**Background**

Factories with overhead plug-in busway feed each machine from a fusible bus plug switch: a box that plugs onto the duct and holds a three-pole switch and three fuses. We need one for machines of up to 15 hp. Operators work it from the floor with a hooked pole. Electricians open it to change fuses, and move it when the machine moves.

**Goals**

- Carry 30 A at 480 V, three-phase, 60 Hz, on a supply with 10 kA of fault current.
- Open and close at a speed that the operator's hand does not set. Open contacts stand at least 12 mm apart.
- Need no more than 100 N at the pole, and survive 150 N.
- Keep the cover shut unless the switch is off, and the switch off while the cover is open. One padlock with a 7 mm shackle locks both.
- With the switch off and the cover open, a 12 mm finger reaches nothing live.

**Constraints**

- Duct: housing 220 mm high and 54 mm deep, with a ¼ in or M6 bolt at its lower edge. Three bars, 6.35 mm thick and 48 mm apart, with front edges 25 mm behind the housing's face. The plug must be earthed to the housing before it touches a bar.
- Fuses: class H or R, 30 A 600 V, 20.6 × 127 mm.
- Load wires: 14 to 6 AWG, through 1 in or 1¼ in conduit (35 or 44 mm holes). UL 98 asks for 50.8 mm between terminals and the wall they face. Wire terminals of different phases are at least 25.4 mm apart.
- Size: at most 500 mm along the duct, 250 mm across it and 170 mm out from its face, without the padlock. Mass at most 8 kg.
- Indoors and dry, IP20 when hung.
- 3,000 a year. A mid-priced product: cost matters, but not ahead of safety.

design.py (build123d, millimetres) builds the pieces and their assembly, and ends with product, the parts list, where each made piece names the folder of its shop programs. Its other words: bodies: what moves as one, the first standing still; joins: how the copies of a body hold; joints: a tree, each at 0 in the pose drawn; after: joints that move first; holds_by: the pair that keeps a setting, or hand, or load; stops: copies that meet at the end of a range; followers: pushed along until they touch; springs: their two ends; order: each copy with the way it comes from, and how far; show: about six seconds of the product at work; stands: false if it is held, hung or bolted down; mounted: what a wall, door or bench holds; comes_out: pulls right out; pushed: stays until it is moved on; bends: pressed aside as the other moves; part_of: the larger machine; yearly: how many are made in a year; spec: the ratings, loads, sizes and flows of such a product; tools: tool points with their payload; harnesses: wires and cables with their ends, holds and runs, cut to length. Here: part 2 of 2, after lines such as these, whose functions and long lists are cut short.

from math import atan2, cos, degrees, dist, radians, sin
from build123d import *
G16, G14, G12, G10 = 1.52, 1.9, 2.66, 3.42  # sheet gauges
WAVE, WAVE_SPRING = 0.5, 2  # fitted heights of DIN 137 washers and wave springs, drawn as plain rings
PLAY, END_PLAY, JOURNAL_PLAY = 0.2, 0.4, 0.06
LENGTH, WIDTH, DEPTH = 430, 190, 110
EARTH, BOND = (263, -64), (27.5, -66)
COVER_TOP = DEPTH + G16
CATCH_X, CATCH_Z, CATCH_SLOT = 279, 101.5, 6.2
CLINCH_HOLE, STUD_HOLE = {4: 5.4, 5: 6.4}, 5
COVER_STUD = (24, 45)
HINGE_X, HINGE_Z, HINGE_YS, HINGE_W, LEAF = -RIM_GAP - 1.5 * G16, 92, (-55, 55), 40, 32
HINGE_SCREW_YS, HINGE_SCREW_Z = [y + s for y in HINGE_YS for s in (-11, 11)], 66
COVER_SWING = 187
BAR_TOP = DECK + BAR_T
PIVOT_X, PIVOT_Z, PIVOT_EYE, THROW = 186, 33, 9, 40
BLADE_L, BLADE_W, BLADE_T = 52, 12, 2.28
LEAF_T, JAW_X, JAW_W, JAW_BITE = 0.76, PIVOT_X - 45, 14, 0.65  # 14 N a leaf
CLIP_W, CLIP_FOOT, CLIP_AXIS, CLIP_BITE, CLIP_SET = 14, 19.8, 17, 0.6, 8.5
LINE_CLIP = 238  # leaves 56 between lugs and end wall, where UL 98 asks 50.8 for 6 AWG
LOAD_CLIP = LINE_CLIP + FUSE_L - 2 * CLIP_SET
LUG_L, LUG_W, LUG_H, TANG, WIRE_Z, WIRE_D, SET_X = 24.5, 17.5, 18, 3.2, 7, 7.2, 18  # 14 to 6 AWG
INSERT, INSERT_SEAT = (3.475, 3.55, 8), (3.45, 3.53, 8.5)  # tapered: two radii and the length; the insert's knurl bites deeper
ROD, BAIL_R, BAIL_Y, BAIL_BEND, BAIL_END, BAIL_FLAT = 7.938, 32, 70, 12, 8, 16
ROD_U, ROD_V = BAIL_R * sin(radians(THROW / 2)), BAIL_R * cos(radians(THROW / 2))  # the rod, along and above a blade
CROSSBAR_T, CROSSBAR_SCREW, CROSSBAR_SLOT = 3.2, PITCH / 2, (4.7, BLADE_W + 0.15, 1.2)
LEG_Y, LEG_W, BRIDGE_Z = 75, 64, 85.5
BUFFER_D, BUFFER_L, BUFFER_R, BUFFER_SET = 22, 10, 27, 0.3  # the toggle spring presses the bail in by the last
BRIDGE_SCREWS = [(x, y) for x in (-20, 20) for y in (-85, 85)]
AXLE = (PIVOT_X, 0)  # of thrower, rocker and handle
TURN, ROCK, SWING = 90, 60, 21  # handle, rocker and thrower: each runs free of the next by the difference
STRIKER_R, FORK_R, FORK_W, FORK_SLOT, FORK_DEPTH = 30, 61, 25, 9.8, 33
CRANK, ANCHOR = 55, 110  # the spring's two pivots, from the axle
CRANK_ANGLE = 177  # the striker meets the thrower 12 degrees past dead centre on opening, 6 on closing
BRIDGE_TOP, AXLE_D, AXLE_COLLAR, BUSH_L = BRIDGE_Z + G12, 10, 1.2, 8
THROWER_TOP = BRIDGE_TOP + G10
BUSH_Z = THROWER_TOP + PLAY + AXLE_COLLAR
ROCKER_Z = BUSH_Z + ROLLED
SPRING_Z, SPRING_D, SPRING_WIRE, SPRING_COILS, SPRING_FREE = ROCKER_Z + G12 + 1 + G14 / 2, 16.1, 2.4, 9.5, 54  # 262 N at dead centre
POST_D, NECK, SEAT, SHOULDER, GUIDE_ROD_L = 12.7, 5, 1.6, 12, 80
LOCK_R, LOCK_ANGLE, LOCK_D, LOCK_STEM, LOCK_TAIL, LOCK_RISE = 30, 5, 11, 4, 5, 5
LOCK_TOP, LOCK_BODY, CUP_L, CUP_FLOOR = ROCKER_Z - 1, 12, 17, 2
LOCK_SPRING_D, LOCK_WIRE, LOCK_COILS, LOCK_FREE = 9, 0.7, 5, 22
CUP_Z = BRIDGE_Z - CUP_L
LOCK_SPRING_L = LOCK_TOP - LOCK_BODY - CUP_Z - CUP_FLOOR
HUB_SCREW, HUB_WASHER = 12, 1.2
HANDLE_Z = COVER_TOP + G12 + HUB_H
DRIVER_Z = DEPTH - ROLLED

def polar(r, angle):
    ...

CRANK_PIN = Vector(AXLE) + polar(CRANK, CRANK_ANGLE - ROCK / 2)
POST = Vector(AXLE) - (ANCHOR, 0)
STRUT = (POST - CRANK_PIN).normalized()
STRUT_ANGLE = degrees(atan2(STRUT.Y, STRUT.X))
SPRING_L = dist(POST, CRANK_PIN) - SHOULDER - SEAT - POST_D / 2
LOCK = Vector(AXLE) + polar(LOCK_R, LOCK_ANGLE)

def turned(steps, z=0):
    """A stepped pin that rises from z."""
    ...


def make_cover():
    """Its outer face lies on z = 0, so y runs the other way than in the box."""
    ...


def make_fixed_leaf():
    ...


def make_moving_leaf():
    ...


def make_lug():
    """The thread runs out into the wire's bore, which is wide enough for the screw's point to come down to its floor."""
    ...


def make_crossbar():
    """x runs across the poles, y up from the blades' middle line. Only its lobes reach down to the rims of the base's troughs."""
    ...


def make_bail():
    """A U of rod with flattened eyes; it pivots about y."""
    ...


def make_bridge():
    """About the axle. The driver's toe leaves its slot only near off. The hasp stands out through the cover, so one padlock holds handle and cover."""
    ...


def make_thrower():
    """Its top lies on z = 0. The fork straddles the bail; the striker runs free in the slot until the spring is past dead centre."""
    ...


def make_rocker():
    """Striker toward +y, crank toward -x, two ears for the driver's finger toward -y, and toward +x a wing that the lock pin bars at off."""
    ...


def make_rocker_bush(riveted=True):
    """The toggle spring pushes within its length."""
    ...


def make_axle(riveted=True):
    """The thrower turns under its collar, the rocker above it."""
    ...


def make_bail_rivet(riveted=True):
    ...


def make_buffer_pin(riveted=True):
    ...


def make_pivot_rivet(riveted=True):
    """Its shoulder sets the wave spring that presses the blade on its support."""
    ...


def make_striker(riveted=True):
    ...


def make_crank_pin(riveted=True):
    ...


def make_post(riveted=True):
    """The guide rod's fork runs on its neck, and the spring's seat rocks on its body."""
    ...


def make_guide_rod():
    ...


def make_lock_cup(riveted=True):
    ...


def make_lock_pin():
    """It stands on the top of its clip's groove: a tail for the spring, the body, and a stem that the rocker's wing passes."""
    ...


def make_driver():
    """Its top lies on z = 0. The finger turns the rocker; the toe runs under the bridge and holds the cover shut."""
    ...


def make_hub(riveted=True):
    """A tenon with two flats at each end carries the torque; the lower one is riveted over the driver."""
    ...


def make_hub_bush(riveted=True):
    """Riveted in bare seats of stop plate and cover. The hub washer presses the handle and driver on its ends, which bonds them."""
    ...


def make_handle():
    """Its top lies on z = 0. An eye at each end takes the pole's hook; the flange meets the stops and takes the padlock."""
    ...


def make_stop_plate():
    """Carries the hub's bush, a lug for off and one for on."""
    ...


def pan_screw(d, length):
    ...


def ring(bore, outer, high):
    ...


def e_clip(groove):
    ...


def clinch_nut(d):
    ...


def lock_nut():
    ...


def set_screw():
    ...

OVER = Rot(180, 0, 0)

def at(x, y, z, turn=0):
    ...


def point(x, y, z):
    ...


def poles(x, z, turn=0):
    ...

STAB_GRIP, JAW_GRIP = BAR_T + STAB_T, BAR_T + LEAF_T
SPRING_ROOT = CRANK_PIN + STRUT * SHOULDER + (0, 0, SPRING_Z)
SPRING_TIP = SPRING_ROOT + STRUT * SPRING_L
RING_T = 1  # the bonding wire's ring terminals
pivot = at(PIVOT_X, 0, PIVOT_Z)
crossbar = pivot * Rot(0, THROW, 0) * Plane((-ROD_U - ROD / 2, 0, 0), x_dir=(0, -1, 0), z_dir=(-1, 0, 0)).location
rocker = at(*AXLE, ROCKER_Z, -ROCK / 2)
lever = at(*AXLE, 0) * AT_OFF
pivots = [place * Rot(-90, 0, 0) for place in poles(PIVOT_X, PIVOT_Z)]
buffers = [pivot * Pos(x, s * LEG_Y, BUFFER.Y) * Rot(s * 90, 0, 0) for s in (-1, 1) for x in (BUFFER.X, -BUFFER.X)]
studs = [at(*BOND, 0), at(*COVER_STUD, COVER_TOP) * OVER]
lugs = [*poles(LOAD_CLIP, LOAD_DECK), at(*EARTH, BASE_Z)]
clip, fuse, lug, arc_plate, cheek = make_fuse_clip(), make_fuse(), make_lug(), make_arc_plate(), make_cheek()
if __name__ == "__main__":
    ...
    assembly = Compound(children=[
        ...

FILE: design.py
        *[place * Pos(0, 0, BLADE_T / 2) * ring(7, 10, WAVE_SPRING) for place in pivots],  # Pivot washer
        *[place * Pos(0, 0, -BLADE_T / 2) * make_pivot_rivet() for place in pivots],  # Pivot rivet
        *[place * clip for place in poles(LINE_CLIP, BAR_TOP, 180) + poles(LOAD_CLIP, BAR_TOP)],  # Fuse clip
        *[place * Rot(0, 90, 0) * fuse for place in poles(LINE_CLIP - CLIP_SET, BAR_TOP + CLIP_AXIS)],  # Fuse
        *[place * lug for place in lugs[:3]],  # Load lug
        lugs[3] * make_lug(),  # Earth lug-1
        *[place * pan_screw(5, 12) for place in poles(LOAD_CLIP, BAR_TOP + LEAF_T + WAVE)],  # Lug screw
        lugs[3] * Pos(0, 0, TANG) * pan_screw(5, 8),  # Earth screw-1
        *[place * Pos(SET_X, 0, LUG_H + 3) * set_screw() for place in lugs],  # Wire screw
        pivot * Rot(0, THROW / 2, 0) * make_bail(),  # Bail-1
        *[pivot * Rot(s * 90, 0, 0) * Pos(0, 0, BAIL_Y + 0.2 * ROD) * make_bail_rivet() for s in (1, -1)],  # Bail rivet
        *[place * make_buffer_pin() for place in buffers],  # Buffer pin
        *[place * ring(8, BUFFER_D, BUFFER_L) for place in buffers],  # Buffer
        crossbar * make_crossbar(),  # Crossbar-1
        *[crossbar * Pos(s * CROSSBAR_SCREW, ROD_V, CROSSBAR_T) * pan_screw(4, 10) for s in (-1, 1)],  # Crossbar screw
        at(*AXLE, BRIDGE_Z) * make_bridge(),  # Bridge-1
        *[at(PIVOT_X + x, y, BRIDGE_Z - G14) * OVER * clinch_nut(4) for x, y in BRIDGE_SCREWS],  # Bridge nut
        *[at(PIVOT_X + x, y, BRIDGE_TOP) * pan_screw(4, 8) for x, y in BRIDGE_SCREWS],  # Bridge screw
        at(*AXLE, BRIDGE_TOP) * make_axle(),  # Axle-1
        at(*AXLE, THROWER_TOP, 180 - SWING / 2) * OVER * make_thrower(),  # Thrower-1
        rocker * make_rocker(),  # Rocker-1
        rocker * Pos(0, 0, G12) * make_rocker_bush(),  # Rocker bush-1
        at(*AXLE, BUSH_Z + BUSH_L + PLAY) * e_clip(7),  # Axle clip-1
        rocker * Pos(0, STRIKER_R) * OVER * make_striker(),  # Striker-1
        rocker * Pos(*polar(CRANK, CRANK_ANGLE), G12) * make_crank_pin(),  # Crank pin-1
        at(CRANK_PIN.X, CRANK_PIN.Y, SPRING_Z + G14 / 2 + PLAY) * e_clip(5),  # Crank clip-1
        at(CRANK_PIN.X, CRANK_PIN.Y, SPRING_Z, STRUT_ANGLE) * make_guide_rod(),  # Guide rod-1
        at(*SPRING_TIP, STRUT_ANGLE) * Rot(0, -90, 0) * ring(SPRING_D - 2 * SPRING_WIRE, SPRING_D, SPRING_L),  # Toggle spring-1
        at(*SPRING_TIP, STRUT_ANGLE) * Rot(0, 90, 0) * ring(10.5, 18, SEAT),  # Spring seat-1
        at(POST.X, POST.Y, BRIDGE_TOP) * make_post(),  # Post-1
        at(LOCK.X, LOCK.Y, BRIDGE_Z) * OVER * make_lock_cup(),  # Lock cup-1
        at(LOCK.X, LOCK.Y, CUP_Z - LOCK_RISE) * make_lock_pin(),  # Lock pin-1
        at(LOCK.X, LOCK.Y, CUP_Z + CUP_FLOOR) * ring(LOCK_SPRING_D - 2 * LOCK_WIRE, LOCK_SPRING_D, LOCK_SPRING_L),  # Lock spring-1
        at(LOCK.X, LOCK.Y, CUP_Z - LOCK_RISE) * OVER * e_clip(4),  # Lock clip-1
        at(0, 0, COVER_TOP) * OVER * make_cover(),  # Cover-1
        *[at(HINGE_X, y, HINGE_Z) * make_fixed_leaf() for y in HINGE_YS],  # Fixed leaf
        *[at(HINGE_X, y, HINGE_Z) * make_moving_leaf() for y in HINGE_YS],  # Moving leaf
        *[at(-G16, y, HINGE_SCREW_Z) * Rot(0, -90, 0) * pan_screw(4, 6) for y in HINGE_SCREW_YS],  # Hinge screw
        *[place * turned([(STUD_HOLE, 10)]) for place in studs],  # Bond stud
        *[place * Pos(0, 0, G16 + RING_T) * lock_nut() for place in studs],  # Bond nut
        lever * Pos(0, 0, COVER_TOP) * make_stop_plate(),  # Stop plate-1
        lever * Pos(0, 0, COVER_TOP + G12) * make_hub_bush(),  # Hub bush-1
        lever * Pos(0, 0, DRIVER_Z) * make_hub(),  # Hub-1
        lever * Pos(0, 0, DRIVER_Z) * OVER * make_driver(),  # Driver-1
        lever * Pos(0, 0, HANDLE_Z - WAVE_SPRING) * ring(20.5, 26, WAVE_SPRING),  # Hub washer-1
        lever * Pos(0, 0, HANDLE_Z + G12) * OVER * make_handle(),  # Handle-1
        lever * Pos(0, 0, HANDLE_Z + G12) * ring(5.3, 15, HUB_WASHER),  # Handle washer-1
        lever * Pos(0, 0, HANDLE_Z + G12 + HUB_WASHER) * pan_screw(5, HUB_SCREW),  # Handle screw-1
    ])


def copies(name, count, first=1):
    return [f"{name}-{n}" for n in range(first, first + count)]


def row(name, *rows):
    """Three copies a row, one for each pole."""
    return [copy for k in rows for copy in copies(name, 3, 3 * k + 1)]


def put(what, way=(0, 0, 1), travel=30):
    """A step of the assembly; way is in the box's frame."""
    x, y, z = way
    return {"put": what if isinstance(what, list) else [what], "from": [x, z, -y], "travel": travel}


def screwed(*rows):
    return [put(row("Spring washer", *rows), travel=60), put(row("Terminal screw", *rows), travel=60)]


def made(folder, material, finish, **more):
    return {"folder": folder, "material": material, "finish": finish, **more}


GREY, ZINC = "#939a90 paint", "zinc steel"
DOWN, LEFT, FAR, NEAR = (0, 0, -1), (-1, 0, 0), (0, 1, 0), (0, -1, 0)
ALONG_BLADE = (-cos(radians(THROW)), 0, sin(radians(THROW)))
OUT, ACROSS = [0, 1, 0], [0, 0, 1]  # the axes of handle and blades
HINGE = "steel butt hinge 40 x 48"

product = {
    "name": "Fusible bus plug, 30 A 480 V, three poles",
    "yearly": 3000,
    "part_of": "plug-in busway",
    "stands": False,
    "mounted": ["Hanger-1"],
    "pieces": {
        "Box": made("box", "steel DC01", GREY),
        "Cover": made("cover", "steel DC01", GREY),
        "Hanger": made("hanger", "mild steel S235", GREY),
        "Foot": made("foot", "mild steel S235", ZINC),
        "Stop plate": made("stop_plate", "mild steel S235", GREY),
        "Stab block": made("stab_block", "BMC", "#505259 plastic"),
        "Switch base": made("switch_base", "BMC", "#505259 plastic"),
        "Load base": made("load_base", "BMC", "#505259 plastic"),
        "Stab": made("stab", "phosphor bronze", "silver"),
        "Line link": made("line_link", "copper ETP", "tin"),
        "Jaw": made("jaw", "phosphor bronze", "silver", flexible=True),
        "Blade": made("blade", "copper ETP", "silver"),
        "Support": made("support", "copper ETP", "silver"),
        "Fuse clip": made("fuse_clip", "phosphor bronze", "tin", flexible=True),
        "Load lug": made("lug", "aluminium 6061-T6", "tin"),
        "Earth lug": made("lug", "aluminium 6061-T6", "tin"),
        "Arc plate": made("arc_plate", "steel DC01", ZINC, set=True),
        "Cheek": made("cheek", "vulcanised fibre", "#8c3b2a plastic"),
        "Shield": made("shield", "vulcanised fibre", "#8c3b2a plastic"),
        "Crossbar": made("crossbar", "GPO-3 laminate", "#a3362a plastic"),
        "Bail": made("bail", "mild steel S235", ZINC),
        "Bail rivet": made("bail_rivet", "cold-heading steel C10C", ZINC, set=True),
        "Buffer pin": made("buffer_pin", "cold-heading steel C10C", ZINC, set=True),
        "Pivot rivet": made("pivot_rivet", "cold-heading steel C10C", ZINC, set=True),
        "Chassis": made("chassis", "mild steel S235", ZINC),
        "Bridge": made("bridge", "structural steel S355", ZINC),
        "Thrower": made("thrower", "structural steel S355", ZINC),
        "Rocker": made("rocker", "structural steel S355", ZINC),
        "Rocker bush": made("rocker_bush", "phosphor bronze", "bronze", set=True),
        "Axle": made("axle", "cold-heading steel C10C", ZINC, set=True),
        "Striker": made("striker", "cold-heading steel C10C", ZINC, set=True),
        "Crank pin": made("crank_pin", "cold-heading steel C10C", ZINC, set=True),
        "Guide rod": made("guide_rod", "steel C45", "blackened steel"),
        "Post": made("post", "cold-heading steel C10C", ZINC, set=True),
        "Toggle spring": made("toggle_spring", "spring steel", "blackened steel"),
        "Driver": made("driver", "structural steel S355", ZINC),
        "Lock cup": made("lock_cup", "cold-heading steel C10C", ZINC, set=True),
        "Lock pin": made("lock_pin", "free-cutting steel 11SMnPb30", ZINC),
        "Lock spring": made("lock_spring", "spring steel", "blackened steel"),
        "Hub": made("hub", "mild steel S235", ZINC, set=True),
        "Hub bush": made("hub_bush", "phosphor bronze", "bronze", set=True),
        "Handle": made("handle", "mild steel S235", ZINC),
        "Fuse": {"bought": "cartridge fuse 30 A 600 V time-delay, class RK5, 20.6 x 127", "finish": "#c9a66b plastic", "grams": 70},
        "Fixed leaf": {"bought": HINGE, "material": "steel DC01", "finish": GREY},
        "Moving leaf": {"bought": HINGE, "material": "steel DC01", "finish": GREY},
        "Insert": {"bought": "tapered knurled press-in insert for thermosets M5 x 8", "material": "brass C360", "finish": "brass",
                   "threads": [{"male": False, "d": 5, "pitch": 0.8, "from": [0, 0, 0], "to": [0, 0, -INSERT[2]]}]},
        "Stab rivet": {"bought": f"RIVET 4x{STAB_GRIP:g}", "material": "copper ETP", "finish": "copper"},
        "Jaw rivet": {"bought": f"RIVET 4x{JAW_GRIP:g}", "material": "copper ETP", "finish": "copper"},
        "Pivot washer": {"bought": "wave spring washer 7 x 10, 4 free, 40 N at 2", "material": "stainless spring steel 301", "grams": 0.2},
        "Hub washer": {"bought": "wave spring washer 20.5 x 26, 3 free, 70 N at 2", "material": "stainless spring steel 301", "grams": 0.6},
        "Buffer": {"bought": "polyurethane buffer ring 8 x 22 x 10, 90 Shore A", "material": "rubber PU", "finish": "black rubber"},
        "Spring seat": {"bought": "hardened small washer ISO 7092, 10.5 x 18 x 1.6", "material": "steel C45", "finish": ZINC},
        "Handle washer": {"bought": "large washer ISO 7093, 5.3 x 15 x 1.2", "material": "mild steel S235", "finish": ZINC},
        # Machine screws without a spring washer, but for the cover screw and wire screws, come with a locking patch
        **{name: {"bought": size} for name, size in {
            "Cover nut": "CLINCH M5", "Cover screw": "ISO7045 M5x10", "Block screw": "ISO7045 M4x8", "Base screw": "ISO7045 M5x10",
            "Load base screw": "ISO7045 M5x8", "Terminal screw": "ISO7045 M5x10", "Lug screw": "ISO7045 M5x12", "Earth screw": "ISO7045 M5x8",
            "Wire screw": "ISO4026 M6x12", "Crossbar screw": "ISO7045 M4x10", "Bridge screw": "ISO7045 M4x8", "Hinge screw": "ISO7045 M4x6", "Foot screw": "ISO7045 M4x6",
            "Handle screw": "ISO7045 M5x12", "Spring washer": "DIN137 M5", "Bridge nut": "CLINCH M4",
            "Axle clip": "DIN6799 7", "Crank clip": "DIN6799 5", "Lock clip": "DIN6799 4",
            "Shield screw": "TAPPING 3.5x9.5", "Bond stud": "STUD M5x10", "Bond nut": "ISO7040 M5"}.items()},
    },
    "bodies": {
        "box": ["Box-1"],
        "cover screw": ["Cover screw-1"],
        "cover": ["Cover-1", "Stop plate-1", "Hub bush-1", "Bond stud-2", "Bond nut-2", *copies("Moving leaf", 2)],
        "handle": ["Handle-1", "Hub-1", "Driver-1", "Hub washer-1", "Handle washer-1", "Handle screw-1"],
        "rocker": ["Rocker-1", "Rocker bush-1", "Crank pin-1", "Crank clip-1", "Striker-1"],
        "thrower": ["Thrower-1"],
        "blades": ["Bail-1", "Crossbar-1", *copies("Bail rivet", 2), *copies("Crossbar screw", 2), *row("Blade", 0)],
        "spring seat": ["Spring seat-1", "Toggle spring-1"],
        "guide rod": ["Guide rod-1"],
        "lock pin": ["Lock pin-1", "Lock clip-1"],
    },
    "joins": [
        ["Hanger-1", "Box-1", "weld"],  # spot welds
        ["Cover nut-1", "Box-1", "press"], ["Bond stud-1", "Box-1", "press"], ["Bond stud-2", "Cover-1", "press"],
        *[[nut, "Chassis-1", "press"] for nut in copies("Bridge nut", 4)],
        *[[piece, "Cover-1", "weld"] for piece in ("Stop plate-1", *copies("Moving leaf", 2))],  # spot welds
        *[[insert, base, "press"] for base, rows in (("Stab block-1", (0, 1)), ("Switch base-1", (2, 3, 4)), ("Load base-1", (5,))) for insert in row("Insert", *rows)],
        *[[plate, cheek, "stake"] for k in range(3) for plate in copies("Arc plate", 6, 6 * k + 1) for cheek in copies("Cheek", 2, 2 * k + 1)],
        *[[clip, fuse, "clamp"] for clip, fuse in zip(row("Fuse clip", 0, 1), 2 * row("Fuse", 0))],
        *[[pin, "Bail-1", "stake"] for pin in copies("Bail rivet", 2)],
        *[[pin, "Chassis-1", "stake"] for pin in copies("Buffer pin", 4)],
        *[[pin, support, "stake"] for pin, support in zip(row("Pivot rivet", 0), row("Support", 0))],
        *[[pin, "Rocker-1", "stake"] for pin in ("Rocker bush-1", "Crank pin-1", "Striker-1")],
        *[[pin, "Bridge-1", "stake"] for pin in ("Axle-1", "Post-1", "Lock cup-1")],
        ["Hub bush-1", "Cover-1", "stake"], ["Hub-1", "Driver-1", "stake"],
    ],
    "joints": [
        {"name": "cover screw", "type": "screw", "on": "box", "moves": "cover screw", "at": point(CATCH_X, -WIDTH / 2, CATCH_Z), "axis": ACROSS,
         "pitch": 0.8, "range": [0, 3960], "comes_out": True, "holds_by": ["Cover screw-1", "Cover-1"]},
        # The cover opens only at off, when the driver's toe stands under its window in the bridge
        {"name": "cover", "type": "hinge", "on": "box", "moves": "cover", "at": point(HINGE_X, 0, HINGE_Z), "axis": ACROSS,
         "range": [0, COVER_SWING], "after": {"cover screw": 720}, "holds_by": "hand"},
        # The hub washer holds the handle only in its lost motion; beyond it the toggle spring drives it back
        {"name": "handle", "type": "hinge", "on": "cover", "moves": "handle", "at": point(*AXLE, COVER_TOP), "axis": OUT,
         "range": [0, TURN], "holds_by": ["Hub washer-1", "Hub bush-1"]},
        # At each end the toggle spring holds the bail on its buffers; in the snap, rocker and blades overrun by 3 and 6 degrees
        {"name": "rocker", "type": "hinge", "on": "box", "moves": "rocker", "at": point(*AXLE, ROCKER_Z), "axis": OUT, "range": [-0.5, ROCK + 0.5]},
        {"name": "thrower", "type": "hinge", "on": "box", "moves": "thrower", "at": point(*AXLE, BRIDGE_TOP), "axis": OUT, "range": [-0.5, SWING + 0.5]},
        {"name": "blades", "type": "hinge", "on": "box", "moves": "blades", "at": point(PIVOT_X, 0, PIVOT_Z), "axis": ACROSS,
         "range": [-1, THROW + 1], "holds_by": ["Pivot washer-1", "Blade-1"]},
        {"name": "guide rod", "type": "hinge", "on": "rocker", "moves": "guide rod", "at": point(CRANK_PIN.X, CRANK_PIN.Y, SPRING_Z), "axis": OUT, "range": [-109, 1]},
        {"name": "spring seat", "type": "slide", "on": "guide rod", "moves": "spring seat", "at": point(*SPRING_TIP),
         "axis": [-STRUT.X, 0, STRUT.Y], "range": [-0.5, 16]},
        {"name": "lock pin", "type": "slide", "on": "box", "moves": "lock pin", "at": point(LOCK.X, LOCK.Y, LOCK_TOP), "axis": OUT,
         "range": [0, LOCK_RISE], "after": {"cover screw": 720, "cover": 30}},
    ],
    "followers": [
        # The driver pushes the rocker only until it is past dead centre; the spring then throws it ahead
        {"joint": "rocker", "between": ["Rocker-1", "Driver-1"], "pushed": True},
        {"joint": "thrower", "between": ["Thrower-1", "Striker-1"], "pushed": True},
        {"joint": "blades", "between": ["Bail-1", "Thrower-1"], "pushed": True},
        {"joint": "guide rod", "between": ["Guide rod-1", "Post-1"], "pushed": True},
        {"joint": "spring seat", "between": ["Spring seat-1", "Post-1"], "toward": -1},
        {"joint": "lock pin", "between": ["Lock pin-1", "Cover-1"], "toward": 1},
    ],
    "stops": [
        *[{"joint": "handle", "at": end, "between": ["Handle-1", "Stop plate-1"]} for end in (0, TURN)],
        {"joint": "blades", "at": 0, "between": ["Bail-1", "Buffer-1"]},
        {"joint": "blades", "at": THROW, "between": ["Bail-1", "Buffer-2"]},
        {"joint": "lock pin", "at": LOCK_RISE, "between": ["Lock clip-1", "Lock cup-1"]},
        {"joint": "cover", "at": 0, "between": ["Cover-1", "Box-1"]},
        {"joint": "cover", "at": COVER_SWING, "between": ["Moving leaf-1", "Fixed leaf-1"]},
    ],
    "bends": [[jaw, blade] for jaw, blade in zip(row("Jaw", 0), row("Blade", 0))],
    "springs": [
        {"copy": "Toggle spring-1", "from": ["spring seat", point(*SPRING_TIP)], "to": ["guide rod", point(*SPRING_ROOT)]},
        {"copy": "Lock spring-1", "from": ["box", point(LOCK.X, LOCK.Y, CUP_Z + CUP_FLOOR)], "to": ["lock pin", point(LOCK.X, LOCK.Y, LOCK_TOP - LOCK_BODY)]},
    ],
    "order": [
        put("Box-1"), put("Hanger-1", DOWN), put("Cover nut-1", FAR), put("Bond stud-1", DOWN),
        {"group": "stab block", "steps": [put("Stab block-1"), put(row("Insert", 0, 1))]},
        put("@stab block", travel=130), put(copies("Block screw", 2), travel=130),
        # These rivets are upset on a bar that is slid through the U from its open side
        {"group": "links", "steps": [put(row("Line link", 0)), put(row("Stab", 0), DOWN), put(row("Stab rivet", 0)), put(row("Jaw", 0)), put(row("Jaw rivet", 0), DOWN)]},
        {"group": "pivots", "steps": [put(row("Support", 0)), put(row("Blade", 0), FAR, 15), put(row("Pivot washer", 0), FAR, 15), put(row("Pivot rivet", 0), FAR, 15)]},
        {"group": "poles", "steps": [
            put("Switch base-1"), put(row("Insert", 2, 3, 4)), put("@links", travel=90), put("@pivots"), put(row("Fuse clip", 0)), *screwed(3, 4)]},
        *[{"group": f"chute {k + 1}", "steps": [put(f"Cheek-{2 * k + 1}"), put(copies("Arc plate", 6, 6 * k + 1), FAR), put(f"Cheek-{2 * k + 2}", FAR)]} for k in range(3)],
        {"group": "frame", "steps": [
            put("Chassis-1"), put(copies("Bridge nut", 4), DOWN), put("Bail-1", travel=80), put("Bail rivet-1", NEAR), put("Bail rivet-2", FAR),
            *[put(copies(name, 2, first), way) for first, way in ((1, FAR), (3, NEAR)) for name in ("Buffer", "Buffer pin")]]},
        {"group": "switch", "steps": [
            put("@poles"), put("@frame", (1, 0, 0), 150), put("Crossbar-1", ALONG_BLADE, 80), put(copies("Crossbar screw", 2), ALONG_BLADE, 80),
            *[put(f"@chute {k + 1}", LEFT, 110) for k in range(3)], *screwed(2)]},
        put("@switch", travel=180), put(["Base screw-1", *copies("Base screw", 2, 3)], travel=130),
        {"put": ["Base screw-2"], "path": [[0, 25, 0], [14, 0, 0], [0, 100, 0]]},  # the bail is still free, and swings aside for the driver
        *screwed(0, 1),
        {"put": ["Shield-1"], "path": [[-25, 0, 0], [0, 130, 0]]}, put(copies("Shield screw", 2), travel=130),
        {"group": "load block", "steps": [
            put("Load base-1"), put(row("Insert", 5)), put(row("Load lug", 0)), put(row("Fuse clip", 1)),
            put(row("Spring washer", 5), travel=60), put(row("Lug screw", 0), travel=60)]},
        put("@load block", travel=130), put(copies("Load base screw", 2), travel=130),
        put("Earth lug-1", travel=130), put(["Earth screw-1", "Bond nut-1"], travel=130), put(copies("Wire screw", 4), travel=130),
        {"group": "strut", "steps": [put("Guide rod-1"), put("Toggle spring-1", STRUT, 80), put("Spring seat-1", STRUT), put("Post-1", STRUT)]},
        {"group": "rocker", "steps": [put("Rocker-1"), put("Rocker bush-1"), put("Striker-1", DOWN), put("Crank pin-1"), put("@strut"), put("Crank clip-1", LEFT)]},
        {"group": "toggle", "steps": [
            put("Bridge-1"), put("Lock cup-1", DOWN), put("Thrower-1", travel=60), put("Axle-1"), put("@rocker", travel=50), put("Axle clip-1", LEFT),
            put("Lock spring-1", travel=70), put("Lock pin-1", travel=80), put("Lock clip-1", LEFT)]},
        put("@toggle", travel=70), put(copies("Bridge screw", 4)),
        put(row("Fuse", 0), travel=110),
        {"group": "spindle", "steps": [put("Driver-1"), put("Hub-1")]},
        {"group": "cover", "steps": [
            put("Cover-1"), put("Stop plate-1"), put(copies("Moving leaf", 2) + copies("Fixed leaf", 2), LEFT),
            put("Bond stud-2"), put("Bond nut-2", DOWN), put("Hub bush-1"), put("@spindle", DOWN, 50),
            put("Hub washer-1"), put("Handle-1"), put("Handle washer-1"), put("Handle screw-1")]},
        put("@cover", travel=70), put(copies("Hinge screw", 4), LEFT), put("Cover screw-1", NEAR),
        put("Foot-1", FAR), put(copies("Foot screw", 2), FAR),  # at the duct, once the hook hangs
    ],
    "harnesses": [{
        "name": "Cover bond", "after": "Bond nut-1",
        "ends": {"box": {"on": "Bond stud-1", "by": "ring M5", "at": point(*BOND, G16), "out": [0, 0, -1], "row": [0, 1, 0]},
                 "cover": {"on": "Bond stud-2", "by": "ring M5", "at": point(*COVER_STUD, DEPTH), "out": [0, 0, 1], "row": [0, -1, 0]}},
        "runs": [["box", 240, "cover"]],
        "wires": [["PE", "box.1", "cover.1", "AWG10 green flex", 0]],
    }],
    "show": [
        {"move": {"handle": TURN}, "seconds": 1.6, "steady": True}, {"move": {"handle": 0}, "seconds": 1.6, "steady": True},
        {"move": {"cover screw": 720}, "seconds": 0.6}, {"move": {"cover": 120}, "seconds": 1.6},
        {"move": {"cover": 0}, "seconds": 1.2}, {"move": {"cover screw": 0}, "seconds": 0.5},
    ],
    "spec": {
        # IP20 holds on the duct, which covers the stabs and the round hole beside them
        "volts": 480, "amps": 30, "hz": 60, "ka": 10, "bil_kv": 6, "watts_lost": 15, "cooling": "natural air", "ip": 20, "grams": 7280,
        "mates": [["Stab-1", "plug-in busway bar 6.35"], ["Hanger-1", "plug-in busway housing"],
                  ["Fuse clip-1", "class H 30 A 600 V clips"], ["Box-1", "conduit knockout 1 in"], ["Load lug-1", "wire 14 to 6 AWG"]],
        "swap": {"pull": OUT, "grip": "Box-1", "release": "the duct's bolt and the foot's two screws; the plug then swings out about the hook, which is lifted off", "live": False, "tools": True},
        "loads": [{"joint": "handle", "newtons": 150}],
        "work": [{"drive": "handle", "by": "hand", "out": "blades", "travel": THROW}],
    },
}
